Subject: Driverless delivery vans for the municipal supply service

Our service takes groceries, medicine and parcels to residents of large housing estates. We are short of drivers and plan to tender for small driverless electric vans, 200 a year. Price weighs heavily among bids that comply: we want a plain, middle-priced vehicle, with wearing parts that we can buy from several suppliers.

Each van carries 300 kg in at least 0.9 m³ and takes 600 x 400 mm crates from either side, over a loading edge no higher than 750 mm. Estate gates and our trailer limit it to 1.15 m wide, 2.5 m long, 1.9 m high and 450 kg empty. It must turn round in a yard 7.5 m wide and stand at least 90 mm clear of the road when laden.

It drives at 20 km/h and works an eight-hour shift of 40 km with 150 stops. It must climb and park on short 15% ramps and, laden on a dry level road, stand within 7 m of a stop command. Our workshops are equipped for 48 V and a drive rated at 3 kW. It charges overnight from a 230 V, 16 A outlet. Staff must also be able to change the battery from the side, without a pit or a lift.

It works among children and elderly people. It must see all round, show a short lit message in front, and stop by itself if either end touches somebody, even if its computer has failed. The stop function should reach performance level d of ISO 13849-1. People will lean on it, so the body must take a 200 N push.

It stays outdoors in rain and sun, to IP44. Goods are released only by code. With a flat battery, staff must still be able to open it and tow it away. Our number plates measure 216 x 105 mm, one at each end.

**Design reasoning**

**What the route asks of the van**

I expect about 410 kg empty, so 710 kg laden, or 7.0 kN on four wheels. With a rolling resistance of 1.5%, level driving takes 104 N. A 15% ramp adds 1,033 N, so the wheels need 1,137 N x 0.225 m = 256 N m together. A pothole is taken as 2.5 times the standing load.

Energy for a shift: 40 km against 104 N is 1.15 kWh, and 150 starts to 5.6 m/s are 0.46 kWh. At 75% efficiency that makes 2.2 kWh. Computer, sensors and displays at about 250 W take another 2 kWh. A 48 V, 100 Ah pack holds 4.8 kWh, which is enough on a flat route when new but leaves little for hills; aged to 80%, it holds only 3.8 kWh.

**Where the battery goes**

The pack measures 600 x 450 x 230 mm and weighs 46 kg. Laid on the deck, it would lift the loading edge from 660 to 890 mm, past the limit. It therefore hangs between the axles, in a drawer that opens to the right. Slides with 850 mm of travel bring it clear of the flank, so it lifts straight out. Its plug mates with a fixed socket, whose contacts float, as the drawer shuts, so no power cable has to follow the drawer.

The keel tubes under and ahead of the bay have their undersides at 112 mm. The undertray and its screw heads leave about 105 mm of clearance.

**A box that opens over a narrow path**

One leaf a side would swing some 1.35 m out over the footpath. Two leaves of 682 mm halve that. Each opening measures 618 x 811 mm between its tubes, of which bolts and door stay leave about 580 x 785 mm, so crates go in end first, 400 mm wide. Inside, 868 x 1,416 x 858 mm give 1.05 m³. The handles are sunk, which keeps the width for cargo.

The box is a welded frame of 60 x 30 and 30 x 30 mm aluminium tube with bonded 2 mm skins. It stands on hard pads at six points, each with a tapped spacer and an M10 bolt from above and below, because rubber mounts would let it move against the 3 mm body seams.

**Rails that carry the middle**

Box and payload put 1,790 N on each side rail, over 1,255 mm between the cross tubes that take the springs. Spread evenly, that bends it with 281 N m. The battery hangs from posts at both ends of its bay and adds about 50 N m. In a pothole this becomes about 830 N m. A 40 x 40 x 3 mm tube (section modulus 5,100 mm³) reaches 163 MPa, so S355 is far from yielding at 355 MPa; weld fatigue is still to be worked out. The 2 mm S235 tube used for most of the frame (3,670 mm³) would reach 226 MPa, with hardly any margin to its yield point of 235 MPa.

The frame is sawn tube with laser-cut plates, MIG welded and powder coated as one. At 200 a year it needs jigs but no press tools.

**One motor or two**

Hub motors would each have to give 128 N m without a reducer, and need two controllers. I choose a bought transaxle with one 3 kW motor and a 12:1 reducer. I expect 110 N m rated and 320 N m peak at the wheels, against the 256 N m needed. Its parking brake acts ahead of the reducer, so the ramp asks only 1,033 N x 0.225 m / 12 = 19 N m of it. The price is about 40 kg of unsprung mass. Also, rated torque alone climbs only about 5%, so the steep ramps must be short.

**Steering without a driver's hands**

A 50 mm rack stroke each way turns the inner wheel 31° and the outer 26°. The body's outer front corner then sweeps a radius of about 3.35 m.

Turning a laden wheel on the spot takes about 2/3 x 0.7 x 1.74 kN x 50 mm = 40 N m. At full lock the inner wheel's lever is down to 63 mm, and both wheels together need about 1 kN at the rack. The 400 W servo gives 1.27 N m x 20 x 0.62 / 7.5 mm = 2.1 kN. No brake holds the rack, so the servo stays enabled for 3 s in an emergency stop.

**Wheels, springs and braking loads**

In front, tubular wishbones carry each knuckle on two ball joints. The sealed 25 x 52 x 37 mm bearing has its middle within 3 mm of the tyre's, so the wheel load hardly tilts it. Behind, four links locate the axle. Both ends have coil springs and an 18 mm stabiliser bar; I estimate a lean of 2° in a bend at 0.2 g, to be tested.

At full braking each front tyre pulls with 1.05 kN. The lower ball joint, 186 mm under the upper one, takes 1.05 x 318 / 186 = 1.8 kN. One 4 mm bracket serves all 18 pivots on frame and lower arms; its strength under this load and in a pothole isn't shown yet and must be calculated.

**Stopping, and touching somebody**

An electric cylinder presses with 1.5 kN on a 19 mm piston, which makes 53 bar. The brakes then give 2,620 N, only 520 N of it behind, so that the front wheels lock first. That is 3.7 m/s²: 4.2 m from 20 km/h, plus at most 1.7 m while the cylinder makes its 0.3 s stroke.

A safety relay watches two stop buttons and a contact edge round each end. It cuts the drive and applies the brakes without the computer. Each edge is 36 mm deep and gives 25 mm. The van stops within that only from about 0.1 m/s, if the brakes bite well before the cylinder's stroke ends, so lidar and probes must hold it to this speed within half a metre of an obstacle. A deeper edge would allow more speed but lengthen both ends.

**A nose full of electronics**

The computer stands on rubber buffers in a 25 mm tube frame. A filter fan moves 100 m³/h, which carries 200 W away with a rise of 6 K. The lidar sits on a hollow mast, its beam at about 1,680 mm. Over the roof's rear edge it first sees the ground some 17 m behind the van, so a rear camera and two probes cover that gap. Two LED modules, 488 x 122 mm together, show the message.

**Skins for 200 vans a year**

Injection tools for metre-wide panels can't be paid back at this volume, and hand-laid laminate costs hours for each piece. Nose, chin, fenders, bumper and side panels are ABS, formed over one tool each and trimmed. Flat panels are laser-cut. Small ASA trims are moulded, as they need crisp edges. ABS grows in the sun, so panel clips and the nose's rear lower screws have slots.

**Building and servicing it**

The frame comes first, then electrics, steering, axles, battery bay, lower panels, nose frame and nose. The box comes last, so the deck stays open for the harness. Power cores and signal leads are tied to the frame tubes. The front brake hoses cross the kingpin axes, so steering hardly changes their length; the rear ones have slack at the axle.

Later, two floor hatches of 560 x 480 mm and one of 700 x 660 mm into the nose give access. Key-operated pull cables free doors, drawer and parking brake without power. Taking a door off means drilling out a sealed roof rivet.

**Check against the brief**

- Size: met, 1,038 x 2,224 x 1,722 mm over edges and lidar cap.
- Empty mass: estimated at 380 to 410 kg; to be weighed.
- Payload of 300 kg: the rails don't yield by calculation; their welds' fatigue is to be worked out and the whole structure load-tested.
- Volume, crates and loading edge: met, 1.05 m³, end first, 660 mm.
- Turning: met by geometry, about 6.7 m.
- Clearance: 105 mm less up to 10 mm that the tyres may squash leaves 95 of the 90 needed, too close to call. It must be measured laden and, if short, raised at the spring collars; full bump takes another 40 mm.
- Speed, 48 V and 3 kW: voltage and rating met as ordered. 20 km/h takes 104 N x 5.6 m/s = 0.6 kW, and 240 rpm at the wheels; the maker must confirm the motor's 2,880 rpm.
- Shift: 4.2 of 4.8 kWh on paper with a new pack, missed with an aged one; to be tested, and hills may break it sooner. It needs a larger pack, or the buyer's leave to change packs in mid-shift, which is still to be asked.
- Ramp: 256 of 320 N m, but the maker must confirm this peak and how long the motor bears it; the parking brake is to be tested.
- Stopping: 5.9 m by calculation; to be tested.
- Charging: met, 100 Ah at 15 A takes about 7 hours.
- Battery change: the drawer needs no pit or lift, though four screws must first be undone from under the drawn-out tray, and 46 kg needs two people or a hoist. The pack has a handle at one end only, so it must get grips on both long sides.
- Stop on touch: the relay brakes without the computer, but the edge stays soft only from creeping speed, which lidar, probes and computer must hold. If they fail at a higher speed, it bottoms: missed there. Before release each end needs a safety-rated laser scanner that brakes the van before it touches anybody, whatever the computer does, through a second safety relay that lets go once the way is clear; the first waits for a key. Outdoor scanners usually guard only about 4 m, short of the 5.9 m of a stop from full speed, which a downhill ramp and their own delay lengthen: there the miss stays until one is found that sees far enough, and how the field shrinks with speed is still to be worked out.
- Performance level d: the relay is rated for it; the whole chain, with its single brake cylinder, is to be assessed. Both stop buttons are at the rear, so the front relies on its edge. Before release one more must go on each side of the nose, wired into the same two channels.
- All-round sight: sensors face every side; coverage is to be tested.
- 200 N push: to be tested; I expect the nose's front corner to give about 2 mm.
- IP44: to be tested.
- Message, code release, opening without power, and number plates: met, by LED modules, keypad, keyed pull cables and a 216 x 105 mm plate at each end.
- Towing without power: missed in part. A key lifts the parking brake, but there is no towing eye and the unpowered steering gear resists the wheels, so the front must go on a dolly. Before release the frame needs an eye in front, by which the van can be winched on to the dolly and lashed there, and a dolly must be supplied with the vans; the eye's load is to be worked out.
- Spares: wheels, brakes, bushes and dampers are bought parts; second sources are still to be confirmed.
- Price: not costed; to be done before the tender.

The model doesn't yet have the laser scanners and their second safety relay, the stop buttons on the nose, the towing eye or the pack's side grips.

design.py (build123d, millimetres) builds the pieces and their assembly, and ends with product, the parts list, where each made piece names the folder of its shop programs. Part 1 of 6:

FILE: design.py
"""Autonomous delivery van. x across, y toward the rear, z up; the origin is on the floor under the front axle."""
import math
from collections import defaultdict
from contextlib import contextmanager
from functools import cache

from build123d import *


# ---- main sizes
WHEELBASE, TRACK, TYRE_D, TYRE_W = 1300, 760, 450, 120
AXLE_Z = TYRE_D / 2
BOX_FRONT, BOX_REAR, BOX_HALF, BOX_TOP, WAIST = 240, 1660, 495, 1533, 632
PAYLOAD = 300  # kg
SEAM = 3  # gap between body panels
BOND = 0.05  # bond line on the curved shells
PRESS = 0.08  # bushes, ball joints and wheel studs are sold this much over their bores
SHIM = 1.5  # between bent sheet and a welded frame; each stack is made up to suit

WALL = 4
NOSE_HALF, FLANK_DRAFT, TUMBLEHOME = 498, 0.04, 0.006
FACE_R, FACE_LEAN, FACE_Y, FACE_Z = 1250, 6.5, -444, 547
FACE_HALF, FACE_TOP_HALF, FACE_H, FACE_CORNER = 375, 368, 738, 62
ARCH_R, ARCH_Z, FLARE_X = 290, 240, 503
CHIN_HALF, BAND_Z, BUMPER_Z, BUMPER_END = 313, 340, 211, -285
CROWN_TOP, CROWN_FLANK = 120, 85  # half width of the crown's top, width of its flank


def face_y(z):
    return FACE_Y + (z - FACE_Z) * math.tan(math.radians(FACE_LEAN))


# A row is one U-shaped section: its middle (y, z), the height of the crown there, how much and which way it bows,
# the rounding of its corner, how far its flank tapers, and its rear end (y, z).
FACE_ROWS = [(face_y(z), z, z, 1, FACE_LEAN, 26, 72, 330, end) for z, end in ((560, 560), (600, 600), (660, 660), (900, 880), (1275, 1150), (1302, 1170))]
NOSE_ROWS = FACE_ROWS + [
    (-344, 1334, 1334, 0.98, 12, 28, 80, 332, 1192), (-304, 1368, 1369, 0.95, 20, 32, 92, 336, 1215),
    (-225, 1416, 1428, 0.88, 25, 36, 102, 343, 1245), (-130, 1468, 1514, 0.66, 28, 40, 108, 352, 1275),
    (-60, 1498, 1556, 0.48, 32, 42, 110, 360, 1295), (0, 1516, 1565, 0.34, 38, 42, 110, 368, 1312),
    (75, 1526, 1567, 0.22, 48, 42, 110, 380, 1332), (160, 1531, 1569, 0.12, 64, 40, 110, 393, 1350),
    (240, 1533, 1571, 0.07, 80, 36, 110, 405, 1366), (300, 1535, 1573, 0.06, 86, 34, 110, 416, 1380)]
BAND_ROWS = [(y, z, z, bow, lean, corner, taper, 330, z) for y, z, bow, lean, corner, taper in (
    (-474, 310, 0.9, 0, 62, 30), (-475, 345, 0.9, 0, 62, 30), (-471, 372, 0.9, 0, 60, 33), (-455, 400, 0.92, 0, 54, 46),
    (-441, 432, 0.95, 1, 46, 62), (-438, 465, 1, 3, 38, 72), (-444, 500, 1, 5, 30, 72), (-444, 540, 1, FACE_LEAN, 26, 72))] + FACE_ROWS[:3]
BUMPER_ROWS = [(y, z, z, 0.9, 0, 62, taper, -200, z) for y, z, taper in (
    (-472, 190, 28), (-472, 240, 28), (-472, 284, 28), (-465, 300, 36), (-464, 312, 37), (-466, 330, 35), (-467, 355, 34))]
SKINS = {"nose": (NOSE_ROWS, 46, 18, 9), "band": (BAND_ROWS, 25, 12, 30), "bumper": (BUMPER_ROWS, 14, 10, 4)}  # rows; sections, points across the front and along the flank
FACE = Plane((0, FACE_Y, FACE_Z), x_dir=(1, 0, 0), z_dir=(0, -math.cos(math.radians(FACE_LEAN)), math.sin(math.radians(FACE_LEAN))))
CARRIER_T, CARRIER_LAP = 3, 12
CARRIER_R = FACE_R - WALL - 0.3
LAMP_U, LAMP_V, LAMP_TIP, LAMP_BACK, LAMP_HALF, LAMP_BAND = 296, 126, -101, 59, 84, 28
LAMP_FLOOR, LAMP_SCREWS, LAMP_PADS = -11.7, ((-12, 0), (14, 0)), (16, 18)
DISPLAY_V, CAMERA_V, STATUS_U, STATUS_V = 443, 622, -307, 667
MODULE_W, MODULE_H, MODULE_T = 244, 122, 14  # 32 x 16 dots at 7.62
HATCH_Y, HATCH_Z, HATCH_W, HATCH_H, HATCH_T = 95, 990, 180, 280, 1.5
HATCH_SCREWS = [(0, s * (HATCH_H / 2 - 12)) for s in (1, -1)]
SERVICE_W, SERVICE_T, SERVICE_HOLE = 70, 10, 44
POD_X, POD_Y, POD_R, POD_BOTTOM, POD_TOP = 468, 138, 47, 1285, 1557
MOULD_WALL, DRAFT, POD_DRAFT = 3, 2, 1.2  # draft on the mouldings
SIDE_CAMERA_Z, CAMERA_HOLE, PROBE_HOLE, LEAD_HOLE = 1214, 30, 22, 12
CHIN_PROBE, CORNER_PROBE, SIDE_PROBE = (216, 432), (-250, 553), (720, 566)
LIDAR_Y, MAST_D, PEDESTAL_D, PEDESTAL_Z, DECK_Z, PEDESTAL_TOP, CAP_Z, CAP_D, CAP_T = 48, 48, 146, 1571, 1635, 1664, 1712, 220, 8
COLLAR_D, COLLAR_H = 151, 24  # round the pedestal's top
PLATE_W, PLATE_H, PLATE_Y, PLATE_Z, PLATE_SCREWS = 216, 105, -478, 283, ((-80, 40), (80, 40))
BADGE_Z, BADGE_H, BADGE_Y, TAPE_T = 426, 100, -459, 0.6
BADGE, PLINTH = (Plane((0, y, z), x_dir=(1, 0, 0), z_dir=(0, -1, 0)) for y, z in ((BADGE_Y, BADGE_Z), (PLATE_Y, PLATE_Z)))
INDICATOR = Plane((440, -250, 641), x_dir=(0, 1, 0), z_dir=(1, 0, 0)).rotated((0, 0, -25))
INDICATOR_LEAD = (INDICATOR.origin.Y, 645)
RING_IN, RING_OUT, RING_T, LINER_R, LINER_SPAN, LINER_W, LINER_TURN = 260, 305, 3, 280, 120, 135, (9, -25)
SWOOP = [(BOX_FRONT, 440), (965, 552), (1150, 455)]  # lower edge of the white side panel
SKIRT_EDGE = [(BOX_FRONT, 285), (640, 332), (1150, 318)]  # lower edge of the dark skirt
SILL_T, SILL_TOP, SILL_BEND_Z, SILL_FLARE, SILL_ENDS = 3, 352, 282, 6, (305, 1000)
SILL_DROP = (80, 36, 42)  # how far it reaches below the bend at the skirt's front end, kink and rear end
VALANCE_Z = 232
TAIL_LAMPS, TAIL_PROBES, CHARGE_SOCKET, KEY_SWITCH = [(s * 370, 500) for s in (1, -1)], [(s * 216, 400) for s in (1, -1)], (-380, 380), (380, 380)
VALANCE_SCREW_X, TAIL_PLATE_Z, REVERSING_LAMP, PANEL_THREAD, INLET_THREAD = 330, 420, (0, 515), 22, 50
ISOLATOR, RELEASE_LOCKS = (380, 310), [(s * 170, 310) for s in (1, -1)]  # the locks free the parking brake and the drawer
STRIP_H, STRIP_OUT, STRIP_BACK, STRIP_PLATE_T, STRIP_LEAD = 22, 38, 2, 4, 6
TAIL_OUT = 16  # the rear edge stands so far off the valance that it bottoms 11 short of every lamp, switch and socket
C_RAIL_DEEP, C_RAIL_H, C_RAIL_T, C_RAIL_MOUTH = 8, 20, 1, 12
RAIL_FACE = STRIP_BACK - C_RAIL_DEEP  # the flat rail's outside, from the body's plan
STRIP_HALF, STRIP_RIVETS, CORNER_INSERT = 380, (70, 215, 360), 16  # along the flat rail: a corner piece's joint and the rivets, from the middle; its screws, from its ends

# ---- frame
TUBE, TUBE_WALL, RAIL_WALL, LIGHT_TUBE, LIGHT_WALL = 40, 2, 3, 25, 1.5
RAIL_X, RAIL_Z, RAIL_ENDS = 280, 530, (-375, BOX_REAR - WALL)
BEAM_Z, DECK, BEAM_HALF = RAIL_Z + TUBE, RAIL_Z + 1.5 * TUBE, 470
NOSE_BEAMS, BAY, TAIL_Y = (-280, 195), (310, 865), RAIL_ENDS[1] - TUBE / 2
KEEL_X, KEEL_Z, KEEL_ENDS, POST_Y = 80, 132, (-150, 885), 120
BEARER_Z = KEEL_Z + TUBE
BUMPER_BEAM_Y, BUMPER_BEAM_Z, TAIL_BEAM_Z = -395, 230, VALANCE_Z + TUBE / 2
CHIN_BAR_Y, CHIN_BAR_Z = RAIL_ENDS[0] + LIGHT_TUBE / 2, RAIL_Z - (TUBE + LIGHT_TUBE) / 2
PLATE_T, PILOT = 5, 3.8
CRUSH_SLEEVES = {6: 10, 8: 14}  # thread and outside: a bolt through a tube clamps one wall on a sleeve that passes through the other
CLIP_REACH, CLIP_T, CLIP_H = 60, 2, 32
SIDE_CLIP_X, FENDER_CLIP_X, CHIN_CLIP_X, BUMPER_CLIP_X, NOSE_CLIP_X = 431, 380, 180, 200, (390, 426)
STRIP_SCREW_X = (100, 300)
UNDERTRAY_SCREWS = [(s * KEEL_X, y) for s in (1, -1) for y in (400, 775)]
MOUNT_X, MOUNT_REACH, MOUNT_T, MOUNT_H = 345, 40, 8, 40

# ---- suspension and steering
CLEVIS_T, CLEVIS_GAP, CLEVIS_H, SLEEVE_L = 4, 40.8, 30, 40
EYE_D, EYE_BORE, EYE_L = 36, 28, 30
PIVOT_X, ARM, ARM_SPREAD, WHEEL_TRAVEL = KEEL_X + TUBE / 2 + CLEVIS_H, 195, 93, 40
BALL_X, ARM_SWING = PIVOT_X + ARM, math.degrees(math.asin(WHEEL_TRAVEL / ARM))
LINK_D, LINK_WALL, BALL_RING_D, BALL_SEAT_D, BALL_RING_H = 22, 3, 50, 36, 26
BALL_D, STUD_SEAT, STUD_NUT = 22, 26, 17
TAPER_D, TAPER = 15, 1 / 10  # the ball studs' 1:10 cone, at its large end
BOSS_D, BOSS_H = 32, 12  # boss and knuckle hold 19 of the cone: full braking presses its ends with 110 MPa
SEAT_D = TAPER_D - TAPER * BOSS_H  # where the cone passes from the boss into the knuckle or the steering arm
KNUCKLE_T, KNUCKLE_R, KNUCKLE_W, KNUCKLE_HALF, HUB_X = 8, 15, 96, ARM_SPREAD - STUD_SEAT - BOSS_H, TRACK / 2 - 24
CALIPER_HOLES = [(-55, 20), (-55, -20)]
HOSE_Z = AXLE_Z + ARM_SPREAD + 26  # the front brake hoses, over the upper arms
# Smaller pistons and a proportioning valve leave the rear 520 N of a safety stop's 2,620: no wheel locks on a dry road, and on a wet one the front locks first, laden or empty.
PISTONS = {"Caliper": 30, "Rear caliper": 22}
DAMPER_SEAT = (122, LINK_D / 2 + PLATE_T + CLEVIS_H)  # on the lower arm, from its pivot
DAMPER_TOP_X, DAMPER_TOP_Z = 165, RAIL_Z - TUBE / 2 - CLEVIS_H
SPRING_BORE, SPRING_SEAT, SPRING_L = 52, 96, 185
# Wire, active coils and free length: 63 and 43 N/mm. The van stands as drawn with its full load, and both still press at full droop.
SPRINGS = {"Front": (11, 9.5, 214), "Rear": (10, 10, 229)}
BUMP_D, BUMP_H, BUMP_CRUSH = 40, 40, 16  # the rubber takes the last 16 of each damper's stroke
RACK_Y, RACK_Z, RACK_HALF, RACK_TRAVEL, RACK_D, PINION_D = 45, 200, 135, 50, 22, 15
PINION_Y = RACK_Y - (RACK_D + PINION_D) / 2 - 0.1
STEER_ARM, STEER_ARM_T = (280, 94), 12
TIE_SHANK, TIE_ENGAGED, TIE_HEX = 46, 18, 13
TIE_L = math.hypot(STEER_ARM[0] - RACK_HALF, STEER_ARM[1] - RACK_Y)
TIE_SKEW = math.degrees(math.asin((STEER_ARM[1] - RACK_Y) / TIE_L))
RACK_BASE_Z, MOTOR_BASE_Z, COUPLING_Z = KEEL_Z + TUBE / 2 + PLATE_T, 330, (256, 318)
RACK_SCREWS = [(x, y) for x in (42, -42) for y in (5, 80)]
STEER_MOTOR_SCREWS = [(x, PINION_Y + y) for x in (45, -45) for y in (45, -45)]
LINK_L, LINK_FRONT = 400, BAY[1] + TUBE / 2 + CLEVIS_H
TORQUE_LINK, PANHARD = (-20, 360), (1470, 280)  # (x, z) and (y, z)
REAR_DAMPER = (200, 1375, 163)
# Two stabiliser bars on drop links add 18 kN m a radian to the springs' 11: laden, the body leans 2 degrees in a bend at 0.2 g.
BAR_D, BAR_BEND, BAR_TIP, BAR_FLAT, BAR_HOLE, BAR_COLLAR = 18, 60, 16, 34, 10.5, (32, 10)
BAR_EYE_T, BAR_EYE_W, BAR_BLEND = 0.4 * BAR_D, 1.96 * BAR_D, 1.2 * BAR_D  # the forged ends
BARS = {"Front": (-240, 120, 200, -80), "Rear": (1560, 190, 268, 1360)}  # y of the bar, x of its bearings, x of its arms, y of its eyes
BUSH_R, BUSH_H, BUSH_L, CLAMP_T, CLAMP_HALF, CLAMP_BOLTS = 18, 19, 28, 3, 42, ((32, 0), (-32, 0))
BAR_BEARER_T, BAR_BEARER_END = 5, 40  # the front bar's bearer, and how far it runs on past each bush's middle
BAR_Z = {"Front": AXLE_Z - ARM_SPREAD + LINK_D / 2 + PLATE_T + BUSH_H, "Rear": VALANCE_Z + 2 * TUBE_WALL - BUSH_H}
DROP_L, DROP_BALL, DROP_SEAT, DROP_STUD, TAB_T = 75, 16, 20, 22, 8  # a drop link: from ball to ball, the ball, from it to the stud's collar, the thread; its tab
TAB_Z = {"Front": BAR_Z["Front"], "Rear": BAR_Z["Rear"] + DROP_L}  # the links stand on the lower arms, and hang from the axle
BAR_EYE_Z = {"Front": TAB_Z["Front"] + DROP_L, "Rear": BAR_Z["Rear"]}
GEAR_LINE, LAY_CENTRE, MOTOR_CENTRE = 18, 85, 137  # the reducer's shafts lie ahead of the axle and above it
STUD_PCD, HUB_PILOT, HUB_FLANGE, BEARING_Z, BEARING = 100, 60, (34, 44), 8, (25, 52, 37)
STUDS = [(STUD_PCD / 2 * math.cos(math.radians(a)), STUD_PCD / 2 * math.sin(math.radians(a))) for a in range(45, 360, 90)]
STUD_L, STUD_KNURL, STUD_PITCH, NUT_SEAT_R = 38, 13, 1.5, 9.6  # M12 x 1.5, with nuts in 60 degree seats
HUB_WASHER, BEARING_PRESS, BEARING_PLAY = (34, 5), 0.05, 0.02  # the ring that turns is tight, the other slides on
DISC_D, DISC_Z, WHEEL_SEAT, WHEEL_PAD, RIM_R, SPOKES = 180, (16, 22), 49, 6, 152.5, 16

# ---- battery and electrics
BATTERY, BAY_Y = (600, 450, 230), sum(BAY) / 2
SLIDE_Z, SLIDE_T, SLIDE_TRAVEL = 250, 19, 850  # full extension: the pack stands 30 clear of the flank, and lifts straight out
SLIDE_PLATE_T, SLIDE_SCREWS, TRAY_SCREWS = 4, (-370, -200, 200, 370), (-300, -110, 80, 270)
TRAY_T, TRAY_Z, TRAY_ENDS, TRAY_TOP = 2, 200, (-333, 305), 425
TRAY_HALF = (BAY[1] - BAY[0] - TUBE) / 2 - SLIDE_PLATE_T - SHIM - SLIDE_T
BATTERY_SCREWS = [(x, y) for x in (230, -230) for y in (170, -170)]
PACK_PLUG, PACK_PLUG_Y, PACK_PLUG_Z = (80, 50, 24), -130, 185  # on the pack's inner end; it mates as the drawer shuts
SOCKET_DEEP, SOCKET_SCREWS = 72, ((34, 62), (-34, 62))
POLE_D, POLE_TIP, POLES = 10, 10, {"plus": (22, -8), "minus": (-22, -8)}
SKIRT_ARM_Z, SKIRT_ARM_SCREWS = (300, 350), (312, 338)
SILL_TAPE_L, SILL_TAPE_T = 450, 2
LATCH_OFF, LATCH_FLANGE, LATCH_SCREWS, LATCH_REACH, LATCH_STROKE = 14, 3, ((21, 49), (-21, 49)), 8, 10
DRAWER_LATCH_X, DRAWER_LATCH_Z, TRAY_EAR = -335, 400, 22  # a bolt goes into an ear on each wall of the tray
EBOX, EBOX_T, EBOX_Z, EBOX_Y = (2 * RAIL_X - TUBE - 2 * SHIM, 470, 118), 2, 462, 590
EBOX_SCREWS, EBOX_CORNER, GROMMET_HOLE, GROMMET_Z = (200, -200), (14, 5), 25, 28
LID_SCREWS, LID_SPACER, LID_DEEP, LID_PLAY, LID_SEAL = [(x, y) for x in (245, -245) for y in (80, -80)], 120, 22, 1, (8, 6)
FRONT_PORTS = {"drawer bolt": -228, "lamps": -195, "computer": -160, "box": -125, "probes": -90, "stop loop": -55, "stop buttons": -15, "24 V": 30, "buffer": 65, "steering": 100}
REAR_PORTS = {"brake": -215, "tail": -120, "stop loop": -70, "charger": -20, "traction": 30, "key": 65, "parking brake": 120, "return": 165, "48 V": 225}
SIDE_PORTS = {"pack bus": -100, "minus": -22, "plus": 22}
DECK_PLATE_Y, DECK_PLATE_T, EARTH_STUD = (900, 1220), 3, (-215, 1203)
BRAKE_Y, BRAKE_STROKE, BRAKE_SCREWS = 950, 28, [(x, y) for x in (-200, 110) for y in (20, -20)]
VALVE_AT, VALVE_L, VALVE_SCREWS = (90, 1008), 50, ((15, 0), (-15, 0))
BOARD, BOARD_AT, STANDOFF_H = (160, 110), (-130, -110), 10
BOARD_HOLES = [(x * (BOARD[0] / 2 - 5), y * (BOARD[1] / 2 - 5)) for x in (1, 0, -1) for y in (1, -1)]
# The controller's plugs, on the board
PLUGS = {"lamps": (-56, -45), "computer": (-22, -45), "bolts": (21, -45), "probes": (44, -45), "stop loop": (63, -45), "horn": (-9, -45),
         "chassis bus": (-58, 45), "supply": (-38, 45), "tail": (-16, 45), "traction": (24, 45), "coils": (56, 45)}
# Bought boxes, each screwed on from below: width, depth, height, cooling fins; and where they stand
UNITS = {"Buffer battery": (150, 98, 65, 0), "Converter 12 V": (80, 150, 45, 7), "Converter 24 V": (100, 70, 35, 9), "Contactor": (70, 60, 80, 0),
         "Main fuse": (100, 90, 45, 0), "Radio receiver": (60, 40, 18, 0), "Traction controller": (200, 160, 66, 15), "Charger": (220, 130, 60, 17),
         "Computer": (260, 200, 85, 21), "Router": (110, 80, 30, 0), "Ethernet switch": (110, 70, 28, 0), "Inertial unit": (60, 50, 25, 0),
         "Safety relay": (100, 80, 45, 0), "Battery guard": (70, 50, 25, 0), "Lamp distributor": (120, 60, 25, 0), "Buffer charger": (110, 70, 40, 9)}
EBOX_UNITS = {"Buffer charger": (-140, 120), "Converter 12 V": (30, -120), "Converter 24 V": (30, 40), "Contactor": (215, 130), "Main fuse": (170, 0),
              "Safety relay": (180, -150), "Battery guard": (-90, 10)}
DECK_UNITS = {"Traction controller": (140, 1120), "Charger": (-125, 1120)}
SHELF_UNITS = {"Computer": (-75, 0), "Router": (140, 85), "Ethernet switch": (140, -5), "Inertial unit": (110, -95), "Radio receiver": (182, -95)}
FAN_Y, FAN_T, GUARD_T, FAN_SCREWS = 12, 25, 2, [(52.5, 52.5), (-52.5, -52.5)]
SOUNDER_Y, SOUNDER_FOOT_T, SOUNDER_SCREWS = -340, 2, ((0, 16), (0, 34))  # horn and warning speaker, on the bumper arms

# ---- nose frame
NOSE_FLOOR_T, NOSE_FLOOR_BACK = 2, 20
FLOOR_UNITS = {"Lamp distributor": (0, -130), "Buffer battery": (120, 40)}  # the lead battery stands in the air of the filter fan, which runs whenever it is charged
NOSE_PORTS, NOSE_PORT_Y = [FRONT_PORTS[name] for name in ("lamps", "computer", "box", "stop buttons", "24 V", "buffer")], 158
VENT_X, VENT_W, VENT_T, VENT_D, VENT_SCREWS = 385, 150, 20, 118, [(x, y) for x in (66, -66) for y in (66, -66)]  # over the wheel houses, which keep the spray off
NOSE_POST_X, NOSE_POST_Y, NOSE_FOOT, SOLE_BOLT_X = 270, (-235, 100), DECK + NOSE_FLOOR_T + PLATE_T, 236
NOSE_TIES, NOSE_TOP, LOW_BAR_Z, EAR_BAR_Z = (750, 1217.5), 1465, 647.5, 1257.5
# The shell is screwed to the ends of four bars: a low one before the front posts, a high one behind them, and a low and a high one behind the rear posts.
NOSE_BAR_Y, HIGH_BAR = (NOSE_POST_Y[0] - LIGHT_TUBE, NOSE_POST_Y[1] + LIGHT_TUBE), (NOSE_POST_Y[0] + LIGHT_TUBE, NOSE_TIES[1] + LIGHT_TUBE)
NOSE_FLANGE_Z, NOSE_FLANGE_T, NOSE_FLANGE_W, NOSE_FLANGE_FRONT = LOW_BAR_Z + LIGHT_TUBE / 2, 6, 45, -325
NOSE_RIM_T, NOSE_RIM_Y, NOSE_RIM_IN, CROWN_HALF = 3, BOX_FRONT - SEAM - 1, (468, 1505), 220  # the rim inside the shell's rear edge: its back, and its inner edge as (x, z)
NOSE_SEAL, NOSE_SEAL_EDGE, NOSE_SEAL_R = (8, 6), (486, 1521), 34
MAST_Z, MAST_STUB_X, MAST_BORE, BUSH_HOLE = 1550, 60, 20, 16
MAST_SCREWS = [(17 * math.cos(math.radians(a)), 17 * math.sin(math.radians(a))) for a in (30, 150, 270)]
LIDAR_D, DECK_T, LIDAR_SCREWS, CAP_SCREWS = 103, 8, [(x, y) for x in (28, -28) for y in (28, -28)], [(0, 30), (26, -15), (-26, -15)]
LIDAR_RING, RING_SEAT = (62, 2), 1.5  # an O-ring under the lidar shuts the mast's bore and screws off
GUTTER_D, DRAIN_D, DRAINS = 112, 6, ((0, 52.5), (0, -52.5), (45, 27), (-45, 27), (45, -27), (-45, -27))
SHELF, SHELF_T, SHELF_Y, SHELF_FOOT_H = (500, 290), 2, sum(NOSE_POST_Y) / 2, 15
SHELF_FEET = [(x, y) for x in (232, -232) for y in (110, -110)]
SHELF_Z = NOSE_TIES[0] + PLATE_T / 2 + SHELF_FOOT_H
DISPLAY_BACK, DISPLAY_SPAN, DISPLAY_SCREW_Z = -52, (372, 660), (960, 1160)
MODULE_SCREWS, CAMERA_SCREWS = [(x, y) for x in (100, -100) for y in (45, -45)], ((17, 0), (-17, 0))

# ---- cargo box and doors
BOX_T, BOX_TUBE, BOX_TUBE_WIDE, BOX_FRAME_X, BOX_FOOT_Z = 2, 30, 60, 449, 600
BOX_Y, BOX_L = (BOX_FRONT + BOX_REAR) / 2, BOX_REAR - BOX_FRONT - 2 * BOX_T
BOX_ENDS = (BOX_Y - (BOX_L - BOX_TUBE) / 2, BOX_Y + (BOX_L - BOX_TUBE) / 2)
FLOOR_HATCH, FLOOR_HATCH_YS, FLOOR_COVER_T = (560, 480), (EBOX_Y, 1145), 4  # over the electrical box, and over brake unit, motor controller and charger
WALL_HATCH, WALL_HATCH_Z = (700, 660), 1030  # into the nose
COVER_LAP, COVER_GAP, COVER_SEAL, STANDOFF_D = 26, 2, (8, 3), 7.1
FLOOR_BEARERS = (BOX_ENDS[0], *(y + e * (FLOOR_HATCH[1] + BOX_TUBE) / 2 for y in FLOOR_HATCH_YS for e in (-1, 1)), 1618)
MOUNT_YS = {FLOOR_BEARERS[k] + e * MOUNT_REACH: FLOOR_BEARERS[k] for k, e in ((1, 1), (2, -1), (5, -1))}  # each with its bearer
ROOF_BEARERS = (BOX_ENDS[0], BOX_Y - 240, BOX_Y + 240, BOX_ENDS[1])
BOX_PLATE_T, FLOOR_T, FLOOR_GAP, MOUNT_D, MOUNT_PAD = 6, 3, 3, 50, 3
FLOOR_Z, TOP_RAIL_Z = RAIL_Z + TUBE / 2 + MOUNT_T + MOUNT_H + BOX_PLATE_T + BOX_TUBE, BOX_TOP - BOX_T - BOX_TUBE_WIDE / 2
WALL_RETURN, ROOF_RETURN = 22, 34
DOOR_W, DOOR_H, DOOR_DEEP, DOOR_Z, DOOR_LINER_T = 682, 854, 24, 1069, 1.2
DOOR_PIVOT, DOOR_GAP = 12, 4.5  # from the leaf's edge and from its face
PIVOT_Y = BOX_L / 2 + BOX_T - WALL_RETURN - DOOR_GAP - DOOR_PIVOT  # from the box's middle
PIVOT_WASHER, LINER_PLAY, LINER_DEEP = 1.6, 0.5, 14
DOOR_FLOAT, PIVOT_SHOULDER = 0.5, 12  # 0 to 3 of shim rings under a leaf set its height, and as many over it leave this end float
PIVOT_Z = {up: DOOR_H / 2 + PIVOT_WASHER + SHIM + 1 + DOOR_FLOAT * (up > 0) for up in (1, -1)}  # the pivot plates, from the door's middle
DOOR_OPEN = 105  # the stay stops the leaf 3 degrees short of the wall's edge
STAY_FRAME, STAY_DOOR, STAY_OFF, STAY_Z, STAY_T = 170, 560, 20, 1454, 8  # its pins, from the pivot and off rail and liner
HANDLE_X, HANDLE_L, HANDLE_W, HANDLE_RIM = DOOR_W / 2 - 90, 136, 50, 4
HANDLE_CUP, HANDLE_WALL, HANDLE_LIP, HANDLE_SCREWS, HANDLE_STUD = (44, 98, 20.5), 1.5, 13, (59, -59), 10
DOOR_LATCH_Y, DOOR_LATCH_Z = LATCH_SCREWS[0][1], 70  # two bolts on the middle post, above and below the handles' middle
ANGLE_T, ANGLE_W, ANGLE_LEG, RIVET_MID, RIVET_HOLE, RIVETS = 3, 60, 54, 32, 4.9, [(x, y) for x in (12, -12) for y in (12, -12)]  # keepers and stay brackets
STOP_BUTTONS, KEYPAD_Z, REAR_CAMERA_Z, DOOR_RELEASE = [(s * 350, 1380) for s in (1, -1)], 1220, 1440, (200, 1440)
DISH_D, DISH_DEEP, BUTTON_HOLE = 110, 26, 22.3  # the stop buttons stand in dishes, 16 ahead of the fully pressed rear edge
KEYPAD_SCREWS, BOX_PORTS = [(x, y) for x in (85, -85) for y in (55, -55)], [(s * 380, 1440) for s in (1, -1)]


# ======================================================================== helpers
def at(origin, z=(0, 0, 1), x=None):
    """A place with its z axis, and if it matters its x axis, along the given ways."""
    return Plane(origin, x_dir=x, z_dir=z).location


def block(x0, x1, y0, y1, z0, z1):
    return Solid.make_box(x1 - x0, y1 - y0, z1 - z0, Plane((x0, y0, z0)))


def rod(d, start, way, length):
    return Solid.make_cylinder(d / 2, length, Plane(start, z_dir=way))


def prism(sketch, plane, z0, z1):
    return Solid.extrude(plane.offset(z0) * sketch.faces()[0], plane.z_dir * (z1 - z0))


def tapered(face, z0, z1, draft=DRAFT):
    """A prism that has the face's size at its top, z1, and widens by the draft toward z0."""
    wire = face.outer_wire()
    return Solid.make_loft([Pos(0, 0, z0) * wire.offset_2d((z1 - z0) * math.tan(math.radians(draft))), Pos(0, 0, z1) * wire], ruled=True)


def turned(*corners):
    """A body of revolution about z, from its half section (r, z)."""
    return Solid.revolve(Face(Wire.make_polygon([(r, 0, z) for r, z in corners])), 360, Axis.Z)


def outline(corners, r=0, grow=0):
    """A polygon with rounded corners, grown or shrunk by an even margin."""
    with BuildSketch() as sketch:
        Polygon(*corners, align=None)
        if r:
            fillet(sketch.vertices(), r)
        if grow:
            offset(amount=grow)
    face = sketch.sketch.faces()[0]
    return face if face.normal_at().Z > 0 else -face


def rounded(w, h, r):
    return outline([(-w / 2, -h / 2), (w / 2, -h / 2), (w / 2, h / 2), (-w / 2, h / 2)], r)


def folded(corners, t, r):
    """The section of a sheet that is bent one way: its outside runs through the corners, with the metal on the left."""
    with BuildSketch() as sketch:
        with BuildLine():
            FilletPolyline(*corners, radius=r + t)
            offset(amount=t, side=Side.LEFT)
        make_face()
    face = sketch.sketch.faces()[0]
    return face if face.normal_at().Z > 0 else -face


def channel(width, legs, t, r, x0, x1):
    """A sheet bent to a U along x: its web lies on z = 0, and its legs stand up at y = +-width / 2."""
    with BuildPart() as part:
        for inset, mode in ((0, Mode.ADD), (t, Mode.SUBTRACT)):
            trough = block(x0, x1, inset - width / 2, width / 2 - inset, inset, legs)
            add(trough.fillet(r + t - inset, trough.edges().filter_by(Axis.X).group_by(Axis.Z)[0]), mode=mode)
    return part.part


def pan(w, h, deep, t, short=0):
    """A sheet with all four edges bent up from z = 0; the two edges along x stop short of the corners by a further margin."""
    with BuildPart() as part:
        add(block(2 * t - w / 2, w / 2 - 2 * t, 2 * t - h / 2, h / 2 - 2 * t, 0, t))
        add(channel(h, deep, t, t, 3 * t + short - w / 2, w / 2 - 3 * t - short))
        add(Rot(0, 0, 90) * channel(w, deep, t, t, 3 * t - h / 2, h / 2 - 3 * t))
    return part.part


def holes(d, spots, plane=Plane.XY, z0=-1, z1=30):
    return [rod(d, plane.from_local_coords((x, y, z0)), plane.z_dir, z1 - z0) for x, y in spots]


def plate(face, t, *drilled):
    """A flat piece on z = 0, with holes given as (diameter, spots)."""
    with BuildPart() as part:
        extrude(face, t, dir=(0, 0, 1))
        for d, spots in drilled:
            add(holes(d, spots), mode=Mode.SUBTRACT)
    return part.part


def shaped(adds, cuts=()):
    """A bought part, from the bodies that make up its outside and those that hollow it."""
    with BuildPart() as part:
        for body in adds:
            add(body)
        for body in cuts:
            add(body, mode=Mode.SUBTRACT)
    return part.part


def mirrored(part):
    with BuildPart() as twin:
        add(part.mirror(Plane.YZ))
    return twin.part


# ======================================================================== the skin's master surfaces
def ease(t):
    t = min(max(t, 0), 1)
    return t * t * (3 - 2 * t)


def even(rows, count):
    """Rows at even steps, on curves that pass through the given ones and never overshoot them."""
    steps = [math.dist(a[:2], b[:2]) for a, b in zip(rows, rows[1:])]
    rates = [[(v - u) / h for u, v in zip(a, b)] for a, b, h in zip(rows, rows[1:], steps)]
    slopes = [rates[0], *([2 * p * q / (p + q) if p * q > 0 else 0 for p, q in zip(a, b)] for a, b in zip(rates, rates[1:])), rates[-1]]
    out = []
    for i in range(count):
        s, k = i * sum(steps) / (count - 1), 0
        while k < len(steps) - 1 and s > steps[k]:
            s, k = s - steps[k], k + 1
        t, h = s / steps[k], steps[k]
        out.append([(1 + 2 * t) * (1 - t) ** 2 * a + t * (1 - t) ** 2 * h * p + t * t * (3 - 2 * t) * b + t * t * (t - 1) * h * q
                    for a, b, p, q in zip(rows[k], rows[k + 1], slopes[k], slopes[k + 1])])
    return out


def flank(y, z, taper):
    """Half the body's width: it narrows toward the face and leans in a little above the waist."""
    ahead = BOX_FRONT - y
    return NOSE_HALF - FLANK_DRAFT * ahead - (taper - 24) * (max(ahead, 0) / 600) ** 2.5 - TUMBLEHOME * max(z - 660, 0)


def half_section(row, across, along, flared):
    """Points from the middle of a row over the bowed front, round the corner and back along the flank."""
    y0, z0, crown, bow, lean, r, taper, y1, z1 = row
    lean = math.radians(lean)

    def front(x):
        sag = bow * (FACE_R - math.sqrt(FACE_R ** 2 - x * x))
        return Vector(x, y0 + sag * math.cos(lean), z0 - sag * math.sin(lean) + (crown - z0) * (1 - ease((x - CROWN_TOP) / CROWN_FLANK)))

    corner = front(450)
    for _ in range(6):
        corner = front(flank(corner.Y, corner.Z, taper))
    run = math.hypot(y1 - corner.Y, z1 - corner.Z)

    def side(s):
        y, z = corner.Y + (y1 - corner.Y) * s / run, corner.Z + (z1 - corner.Z) * s / run
        return Vector(flank(y, z, taper), y, z)

    def graded(length, n):
        return [r / 2 * i + (length - n * r / 2) * (i / n) ** 2 for i in range(n + 1)]

    a, b = front(corner.X - r), side(r)
    points = ([front(a.X - s) for s in graded(a.X, across)[::-1]] + [a * (1 - t) ** 2 + corner * 2 * t * (1 - t) + b * t * t for t in (0.25, 0.5, 0.75)]
              + [side(r + s) for s in graded(run - r, along)])
    if flared:  # the wheel arch swells out to a flat land round its edge
        points = [p + Vector((FLARE_X - p.X) * ease((ARCH_R + 92 - math.hypot(p.Y, p.Z - ARCH_Z)) / 66), 0, 0) for p in points]
    return points


@cache
def skin(name, inset=0):
    """The solid inside one of the master surfaces, inset by a wall (or grown, if negative)."""
    rows, count, across, along = SKINS[name]
    halves = [half_section(row, across, along, name == "band") for row in even(rows, count)]
    net = [[Vector(-p.X, p.Y, p.Z) for p in half[:0:-1]] + half for half in halves]
    wires = []
    for j, row in enumerate(net):
        below, above = net[max(j - 1, 0)], net[min(j + 1, count - 1)]
        chords = [(b - a).normalized() for a, b in zip(row, row[1:])]
        points = [p - (u + v).cross(hi - lo).normalized() * inset for p, u, v, lo, hi in zip(row, chords[:1] + chords, chords + chords[-1:], below, above)]
        if j in (0, count - 1):
            end = Plane(row[0], z_dir=(row[-1] - row[0]).cross(row[len(row) // 2] - row[0]))
            points = [p - end.z_dir * (p - end.origin).dot(end.z_dir) for p in points]
        wires.append(Wire([Edge.make_spline(points, parameters=list(range(len(points)))), Edge.make_line(points[-1], points[0])]))
    return Solid.make_loft(wires)


@cache
def on_skin(name, start, way, inset=0):
    """Where a line from outside meets a master surface: a plane with z outward and x level."""
    hits = skin(name, inset).find_intersection_points(Axis(start, way))
    point, normal = min(hits, key=lambda hit: (hit[0] - Vector(start)).length)
    return Plane(point, x_dir=Vector(0, 0, 1).cross(normal), z_dir=normal)


def under(plane, name, inset=-BOND):
    """A master surface's solid in the coordinates of a piece that sits on it."""
    return plane.location.inverse() * skin(name, inset)


def on_flank(name, side, y, z):
    return on_skin(name, (side * 600, y, z), (-side, 0, 0))


def on_front(name, x, z):
    return on_skin(name, (x, -600, z), (0, 1, 0))


def through(plane, d, reach=14):
    return rod(d, plane.offset(reach).origin, -plane.z_dir, 2 * reach)


def face_outline(grow=0, unrolled=False):
    """The face panel's edge, seen square to it or laid out flat."""
    low, high = (FACE_R * math.asin(u / FACE_R) if unrolled else u for u in (FACE_HALF, FACE_TOP_HALF))
    with BuildSketch() as sketch:
        with BuildLine():
            ThreePointArc((-low, 7), (0, 0), (low, 7))
            Line((low, 7), (high, FACE_H - 9))
            ThreePointArc((high, FACE_H - 9), (0, FACE_H), (-high, FACE_H - 9))
            Line((-high, FACE_H - 9), (-low, 7))
        make_face()
        fillet(sketch.vertices(), FACE_CORNER)
        if grow:
            offset(amount=grow)
    return sketch.sketch


def bowed(flat, radius, t):
    """A flat blank rolled to the face's bow, with its outside at the radius."""
    def radial(wire):
        def at_depth(reach):
            spots = [[edge @ (k / 8) for k in range(9)] for edge in wire.order_edges()]
            return Wire([Edge.make_spline([Vector(reach * math.tan(p.X / (radius - t / 2)), p.Y, reach - FACE_R) for p in run], parameters=list(range(9))) for run in spots])
        return Solid.make_loft([at_depth(radius - 120), at_depth(radius + 10)], ruled=True)

    face = flat.faces()[0]
    with BuildPart() as part:
        with BuildSketch(Plane.XZ.offset(100)):
            with Locations((0, -FACE_R)), Locations(Rot(0, 0, -90)):
                Circle(radius)
                Circle(radius - t, mode=Mode.SUBTRACT)
        extrude(amount=-FACE_H - 200)
        add(radial(face.outer_wire()), mode=Mode.INTERSECT)
        add([radial(wire) for wire in face.inner_wires()], mode=Mode.SUBTRACT)
    return part.part


def on_face(u, v):
    """A place on the face's outside, in the face's own frame; u is measured round the bow."""
    return Pos(0, v, -FACE_R) * Rot(0, math.degrees(u / (FACE_R - WALL / 2)), 0) * Pos(0, 0, FACE_R)


# ======================================================================== nose and face
def nose_holes():
    """Side cameras, and the leads of pods and indicators."""
    spots = [(CAMERA_HOLE, POD_Y, SIDE_CAMERA_Z), (LEAD_HOLE, POD_Y, 1440), (LEAD_HOLE, *INDICATOR_LEAD)]
    return [(on_flank("nose", side, y, z), d) for side in (1, -1) for d, y, z in spots] + [(Plane((0, LIDAR_Y, PEDESTAL_Z - 7)), MAST_D + 2)]


def hatch_plane():
    return on_flank("nose", 1, HATCH_Y, HATCH_Z)


def hatch_holes():
    """Under the service lid"""
    return [(hatch_plane(), SERVICE_HOLE), *((Plane(hatch_plane().location * Pos(*spot)), 4.5) for spot in HATCH_SCREWS)]


def make_nose_shell():
    with BuildPart() as shell:
        add(skin("nose"))
        add(block(-600, 600, -600, BOX_FRONT - SEAM, WAIST + SEAM / 2, 1700), mode=Mode.INTERSECT)
        add(skin("nose", WALL), mode=Mode.SUBTRACT)
        add([prism(face_outline(SEAM), FACE, -90, 20), *(through(plane, d) for plane, d in nose_holes() + hatch_holes())], mode=Mode.SUBTRACT)
    return shell.part


def inside_top(x):
    """The nose's inside at the rim, as (x, z)."""
    return x, on_skin("nose", (x, NOSE_RIM_Y - NOSE_RIM_T, 1700), (0, 0, -1), WALL).origin.Z - 4 * BOND


def inside_flank(y, z):
    return on_skin("nose", (600, y, z), (-1, 0, 0), WALL).origin.X - 2 * BOND


def make_crown_plate():
    """Closes the crown above the box's roof"""
    heights = [inside_top(x) for x in (*range(0, 101, 25), *range(110, CROWN_HALF + 1, 5))]
    with BuildPart() as plate:
        with BuildSketch(Plane.XZ.offset(-NOSE_RIM_Y)):
            top = [(-x, z) for x, z in heights[:0:-1]] + heights
            Polygon((CROWN_HALF, NOSE_RIM_IN[1]), *top[::-1], (-CROWN_HALF, NOSE_RIM_IN[1]), align=None)
        extrude(amount=NOSE_RIM_T)
    return plate.part


def make_nose_rim():
    """Bonded inside the shell's rear edge, from the waist to the crown plate; the seal bears on it. x across, y up"""
    (x, z), foot = NOSE_RIM_IN, WAIST + SEAM / 2
    side = [(inside_flank(NOSE_RIM_Y - NOSE_RIM_T, v), v) for v in (foot, *range(660, 1481, 82), *range(1494, 1513, 3))]
    top = [inside_top(u) for u in (*range(482, 450, -3), *range(440, CROWN_HALF - 1, -44))]
    with BuildSketch() as sketch:
        Polygon(*side, *top, (CROWN_HALF, z), (x, z), (x, foot), align=None)
        fillet(sketch.vertices().sort_by_distance((x, z, 0))[0], 20)
    return plate(sketch.sketch, NOSE_RIM_T)


def make_nose_flange():
    """Bonded inside the flank's lower edge, and screwed to both low bars; the rear slot lets the shell grow in the sun"""
    (x0, x1), (y0, y1), end = NOSE_CLIP_X, NOSE_BAR_Y, NOSE_RIM_Y - NOSE_RIM_T

    def edge(y, inset=0):
        return min(inside_flank(y, NOSE_FLANGE_Z + z) for z in (0, NOSE_FLANGE_T)) - inset, y

    inner = [edge(end, NOSE_FLANGE_W), (x1 - 16, y1 + 22), (x1 - 16, y1 - 22), edge(y1 - 75, NOSE_FLANGE_W), edge(y0 + 130, NOSE_FLANGE_W), (x0 - 16, y0 + 22), (x0 - 16, y0 - 22), edge(NOSE_FLANGE_FRONT, 20)]
    with BuildSketch() as sketch:
        Polygon(*(edge(NOSE_FLANGE_FRONT + k * (end - NOSE_FLANGE_FRONT) / 24) for k in range(25)), *inner, align=None)
        with Locations((x1, y1)):
            SlotCenterToCenter(6, 5.5, rotation=90, mode=Mode.SUBTRACT)
    return plate(sketch.sketch, NOSE_FLANGE_T, (5.5, [(x0, y0)]))


def make_nose_seal():
    """Sponge strip on the box's front wall, in one length; the nose's rim presses it from 6 to 4.
    The seam outside it is a gutter that drains down both flanks. x across, y up"""
    (wide, thick), (x, z) = NOSE_SEAL, NOSE_SEAL_EDGE
    with BuildPart() as seal:
        with BuildSketch():
            RectangleRounded(2 * x, 2 * z, NOSE_SEAL_R)
            RectangleRounded(2 * (x - wide), 2 * (z - wide), NOSE_SEAL_R - wide, mode=Mode.SUBTRACT)
        extrude(amount=thick)
        split(bisect_by=Plane((0, BOX_FOOT_Z, 0), z_dir=(0, 1, 0)))
    return seal.part


def lamp_outline(grow=0):
    return outline([(LAMP_TIP, 0), (LAMP_BACK, -LAMP_HALF), (LAMP_BACK, LAMP_HALF)], 16, grow)


def lamp_band(grow=0):
    """The lit band: a triangle that is slit at its tip."""
    with BuildSketch() as sketch:
        add(lamp_outline(grow))
        add(outline([(LAMP_TIP + 2.1 * LAMP_BAND, 0), (LAMP_BACK - LAMP_BAND, -LAMP_HALF + 1.68 * LAMP_BAND), (LAMP_BACK - LAMP_BAND, LAMP_HALF - 1.68 * LAMP_BAND)], 4, -grow), mode=Mode.SUBTRACT)
        with Locations((LAMP_TIP + 35, 0)):
            Rectangle(80, 4 - 2 * grow, mode=Mode.SUBTRACT)
    return sketch.sketch


LAMP_PLACES = [Pos(LAMP_U, LAMP_V), Pos(-LAMP_U, LAMP_V) * Rot(0, 0, 180)]


def face_blank():
    with BuildSketch() as sketch:
        add(face_outline(unrolled=True))
        add([place * lamp_outline(4) for place in LAMP_PLACES], mode=Mode.SUBTRACT)
        with Locations((STATUS_U, STATUS_V)):
            SlotOverall(56, 14, mode=Mode.SUBTRACT)
    return sketch.sketch


def make_face_panel():
    return bowed(face_blank(), CARRIER_R + WALL, WALL)


def carrier_blank():
    """Black mask behind the panel, with a lap that is bonded inside the nose"""
    with BuildSketch() as sketch:
        add(face_outline(CARRIER_LAP - 2, unrolled=True))
        with Locations((0, 0)):
            Rectangle(900, 2 * 100, mode=Mode.SUBTRACT)
        add(face_outline(-5, unrolled=True))
        add([place * lamp_outline(5) for place in LAMP_PLACES], mode=Mode.SUBTRACT)
        with Locations((0, DISPLAY_V)):
            RectangleRounded(2 * MODULE_W, MODULE_H, 6, mode=Mode.SUBTRACT)
        with Locations((0, CAMERA_V)):
            RectangleRounded(170, 72, 6, mode=Mode.SUBTRACT)
        with Locations((STATUS_U + 1, STATUS_V)):
            SlotOverall(60, 16, mode=Mode.SUBTRACT)
    return sketch.sketch


def make_face_carrier():
    return bowed(carrier_blank(), CARRIER_R, CARRIER_T)


def lamp_hollow():
    """Behind the front wall, between two bosses for the board's screws"""
    with BuildPart() as hollow:
        add(tapered(lamp_outline(), LAMP_FLOOR - 1, -2.5))
        add([Pos(x, y) * turned((0, LAMP_FLOOR), (3.1, LAMP_FLOOR), (3.4, -2.5), (0, -2.5)) for x, y in LAMP_SCREWS], mode=Mode.SUBTRACT)
        add(holes(2.3, LAMP_SCREWS, z0=LAMP_FLOOR, z1=-2.5))
        with BuildSketch(Plane.XY.offset(-2.5)):
            add(lamp_band(-2))
            with Locations((LAMP_BACK, 14)):
                Rectangle(2 * LAMP_BAND + 8, 4, mode=Mode.SUBTRACT)  # a bridge under the diffuser carries the middle
        extrude(amount=1.5, dir=(0, 0, 1))
    return hollow.part


def lamp_body():
    with BuildPart() as body:
        add(tapered(lamp_outline(10), LAMP_FLOOR, 0))  # flange, bonded behind the carrier
        add(rod(2 * (CARRIER_R - CARRIER_T), (0, -200, -FACE_R), (0, 1, 0), 400), mode=Mode.INTERSECT)
        add(tapered(lamp_outline(MOULD_WALL), LAMP_FLOOR, 1))
        add(prism(lamp_band(0.2), Plane.XY, -1, 1), mode=Mode.SUBTRACT)
    return body.part


def make_lamp_housing():
    """Its z is square to the face; the diffuser lies in its front, and the board closes its back."""
    return shaped([lamp_body()], [lamp_hollow()])


def make_lamp_diffuser():
    with BuildPart() as diffuser:
        extrude(lamp_band(), 3, dir=(0, 0, 1))
    return diffuser.part


def make_lamp_board():
    with BuildPart() as board:
        with BuildSketch():
            add(lamp_outline(3))
            with Locations(*LAMP_SCREWS):
                Circle(1.6, mode=Mode.SUBTRACT)
        extrude(amount=1.6)
    return board.part


def make_status_lamp():
    with BuildPart() as lamp:
        with BuildSketch(Plane.XY.offset(-14)):
            SlotOverall(55.5, 13.6)
        extrude(amount=14.5)
        add([Pos(x, 0) * turned((0, 0.5), (5, 0.5), (3.5, 1.7), (0, 2.2)) for x in (-17, 0, 17)])
    return lamp.part


def make_hatch_lid():
    return plate(rounded(HATCH_W, HATCH_H, 15), HATCH_T, (4.5, HATCH_SCREWS))


def make_service_panel():
    """Bonded inside the flank; it carries the service socket and takes the lid's screws"""
    return plate(rounded(SERVICE_W, HATCH_H, 10), SERVICE_T, (3.2, HATCH_SCREWS), (PROBE_HOLE, [(0, 0)]))


def service_port(d):
    return turned((0, -30), (d / 2, -30), (d / 2, 0), (15, 0), (14, 3), (0, 3))


def make_service_socket():
    return shaped([service_port(PROBE_HOLE - 0.2)], [block(-6, 6, -5, 5, -12, 3)])


def make_key_switch():
    return shaped([service_port(PANEL_THREAD)], [block(-1, 1, -4.5, 4.5, -12, 3)])


def make_isolator_switch():
    return shaped([service_port(PANEL_THREAD), turned((0, 3), (13, 3), (12, 8), (0, 8)), prism(rounded(8, 28, 3), Plane.XY, 3, 18)])


def make_release_lock():
    """Its key winds in the pull cables that leave its back."""
    return shaped([service_port(PANEL_THREAD), rod(19, (0, 0, -30), (0, 0, -1), 15)], [block(-1, 1, -4.5, 4.5, -12, 3)])

def pod_body(inset=0):
    """A post with a rounded foot, less what lies inside the nose; the origin is the middle of its top."""
    slope = math.tan(math.radians(POD_DRAFT))
    drop = POD_TOP - POD_BOTTOM - 60
    knee, foot = (POD_R - inset - drop * slope, -drop), (POD_R - 32 - inset / 2, inset - drop - 60)
    with BuildPart() as body:
        with BuildSketch(Plane.XZ):
            with BuildLine():
                Polyline(knee, (POD_R - inset, 0), (0, 0), (0, foot[1]), foot)
                TangentArc(knee, foot, tangent=(-slope, -1))
            make_face()
        revolve(axis=Axis.Z)
        add(under(Plane((POD_X, POD_Y, POD_TOP)), "nose"), mode=Mode.SUBTRACT)
    return body.part


def make_left_pod():
    return shaped([pod_body()], [pod_body(MOULD_WALL)])


def make_right_pod():
    return mirrored(make_left_pod())


def make_antenna():
    spigot = POD_R - MOULD_WALL - 0.4
    return shaped([turned((0, -4), (spigot, -4), (spigot, 0), (POD_R, 0), (POD_R, 6), (POD_R - 12, 10), (0, 12)), rod(10, (22, 0, 0), (0, 0, -1), 12)])


INDICATOR_EDGE = [(-136, -34), (60, -34), (120, -22), (46, 35), (-136, 35)]
INDICATOR_LENS = [(-130, -24), (58, -24), (84, -18), (38, 16), (-130, 16)]
INDICATOR_SPAN, BEZEL_T, LENS_T, LENS_WALL, LENS_RIBS = (-30, 40), 6, 5.5, 2.5, ((-14, 62), (-4, 50), (6, 38))
LED_STRIP = [(-122, -3), (50, -3), (32, 11), (-122, 11)]


def bezel_body():
    with BuildPart() as body:
        add(tapered(outline(INDICATOR_EDGE, 4), *INDICATOR_SPAN, 1))
        add(under(INDICATOR, "nose", -BEZEL_T), mode=Mode.INTERSECT)
        add(tapered(outline(INDICATOR_LENS, 3, 1), *INDICATOR_SPAN, -1), mode=Mode.SUBTRACT)
    return body.part


def make_left_indicator_bezel():
    return shaped([bezel_body()], [under(INDICATOR, "nose")])


def make_right_indicator_bezel():
    return mirrored(make_left_indicator_bezel())


def lens_body():
    with BuildPart() as body:
        add(tapered(outline(INDICATOR_LENS, 3, -1.6), *INDICATOR_SPAN, 1))
        add(under(INDICATOR, "nose", -LENS_T), mode=Mode.INTERSECT)
        for y, end in LENS_RIBS:
            add(tapered(outline([(-124, y - 1), (end, y - 1), (end, y + 1), (-124, y + 1)], 0.5), *INDICATOR_SPAN, 1) & under(INDICATOR, "nose", -BEZEL_T))
    return body.part


def lens_hollow():
    """The lamp's chamber"""
    return tapered(outline(INDICATOR_LENS, 6, -1.6 - LENS_WALL), *INDICATOR_SPAN, 1) & under(INDICATOR, "nose", LENS_WALL - LENS_T)


def make_left_indicator_lens():
    return shaped([lens_body()], [lens_hollow(), under(INDICATOR, "nose")])


def make_right_indicator_lens():
    return mirrored(make_left_indicator_lens())


def make_indicator_lamp():
    """A potted row of amber LEDs that follows the corner and lights the lens from end to end; the white shell is its reflector"""
    return shaped([prism(outline(LED_STRIP, 2), Plane.XY, *INDICATOR_SPAN) & under(INDICATOR, "nose", 0.5 + LENS_WALL - LENS_T)], [under(INDICATOR, "nose")])


def make_right_indicator_lamp():
    return mirrored(make_indicator_lamp())


def make_side_camera():
    with BuildPart() as camera:
        add(turned((0, -34), (CAMERA_HOLE / 2 - 0.1, -34), (CAMERA_HOLE / 2 - 0.1, 0), (26, 0), (26, 3), (22, 6), (19, 6), (18, 2), (14, 2), (10, 7), (0, 9)))
    return camera.part


def make_probe():
    """Ultrasonic probe with its oval bezel."""
    with BuildPart() as probe:
        with BuildSketch():
            SlotOverall(60, 32)
        extrude(amount=4)
        fillet(probe.edges().group_by(Axis.Z)[-1], 2.5)
        add(rod(16, (0, 0, 4), (0, 0, 1), 1))
        add(rod(PROBE_HOLE - 0.2, (0, 0, 0), (0, 0, -1), 24))
    return probe.part


# ======================================================================== lower band, bumper and flanks
def chin_holes():
    return [(on_front("band", side * CHIN_PROBE[0], CHIN_PROBE[1]), PROBE_HOLE) for side in (1, -1)]


def make_chin():
    with BuildPart() as chin:
        add(block(SEAM / 2 - CHIN_HALF, CHIN_HALF - SEAM / 2, -600, -300, BAND_Z, FACE_Z - SEAM))
        add(skin("band"), mode=Mode.INTERSECT)
        add(skin("band", WALL), mode=Mode.SUBTRACT)
        add([through(plane, d) for plane, d in chin_holes()], mode=Mode.SUBTRACT)
    return chin.part


def wheel_house(inset=0):
    """The room inside the front arch's formed wall, with its rounded lip."""
    slope, depth = math.tan(math.radians(DRAFT)), FLARE_X - CHIN_HALF + 30
    lip = [(ARCH_R + 2 * WALL - (2 * WALL - inset) * math.cos(a), (2 * WALL - inset) * math.sin(a) - 2 * WALL) for a in map(math.radians, (DRAFT, 35, 70))]
    foot, rim = (lip[0][0] - (depth + lip[0][1]) * slope, -depth), (lip[2][0] + 10, lip[2][1] + 3.6)
    with BuildPart() as house:
        with BuildSketch(Plane.XZ):
            with BuildLine():
                ThreePointArc(*lip)
                Polyline(lip[2], rim, (rim[0], 10), (0, 10), (0, -depth), foot, lip[0])
            make_face()
        revolve(axis=Axis.Z)
    return at((FLARE_X, 0, ARCH_Z), (1, 0, 0), (0, 0, -1)) * house.part


@cache
def make_left_fender():
    with BuildPart() as fender:
        add(block(CHIN_HALF, 600, -600, BOX_FRONT - SEAM, BAND_Z, WAIST - SEAM / 2))
        add(skin("band"), mode=Mode.INTERSECT)
        add(wheel_house(), mode=Mode.SUBTRACT)
        add((skin("band", WALL) & block(CHIN_HALF - 10, 600, -600, BOX_FRONT + 10, BAND_Z - 10, WAIST + 10)) - wheel_house(WALL), mode=Mode.SUBTRACT)
        add([prism(face_outline(SEAM), FACE, -90, 20), through(on_flank("band", 1, *CORNER_PROBE), PROBE_HOLE)], mode=Mode.SUBTRACT)
    return fender.part


def make_right_fender():
    return mirrored(make_left_fender())


def make_bumper():
    with BuildPart() as bumper:
        add(block(-600, 600, -600, BUMPER_END, BUMPER_Z, BAND_Z - SEAM))
        add(skin("bumper"), mode=Mode.INTERSECT)
        add(skin("bumper", WALL), mode=Mode.SUBTRACT)
    return bumper.part


def badge_body(inset=0):
    with BuildPart() as body:
        add(tapered(outline([(-56, 0), (56, 0), (65, 16), (22, BADGE_H), (-22, BADGE_H), (-65, 16)], 6, -inset), -30, -inset))
        chamfer(body.edges().group_by(Axis.Z)[-1], 3 - inset / 2)
    return body.part


def make_badge():
    return shaped([badge_body()], [badge_body(MOULD_WALL), under(BADGE, "band", -TAPE_T)])


def make_badge_tape():
    """Under the badge"""
    return shaped([badge_body() & under(BADGE, "band", -TAPE_T)], [badge_body(MOULD_WALL), under(BADGE, "band", 0)])


def plinth_body():
    return tapered(rounded(PLATE_W - 2, PLATE_H - 2, 6), -24, 0)
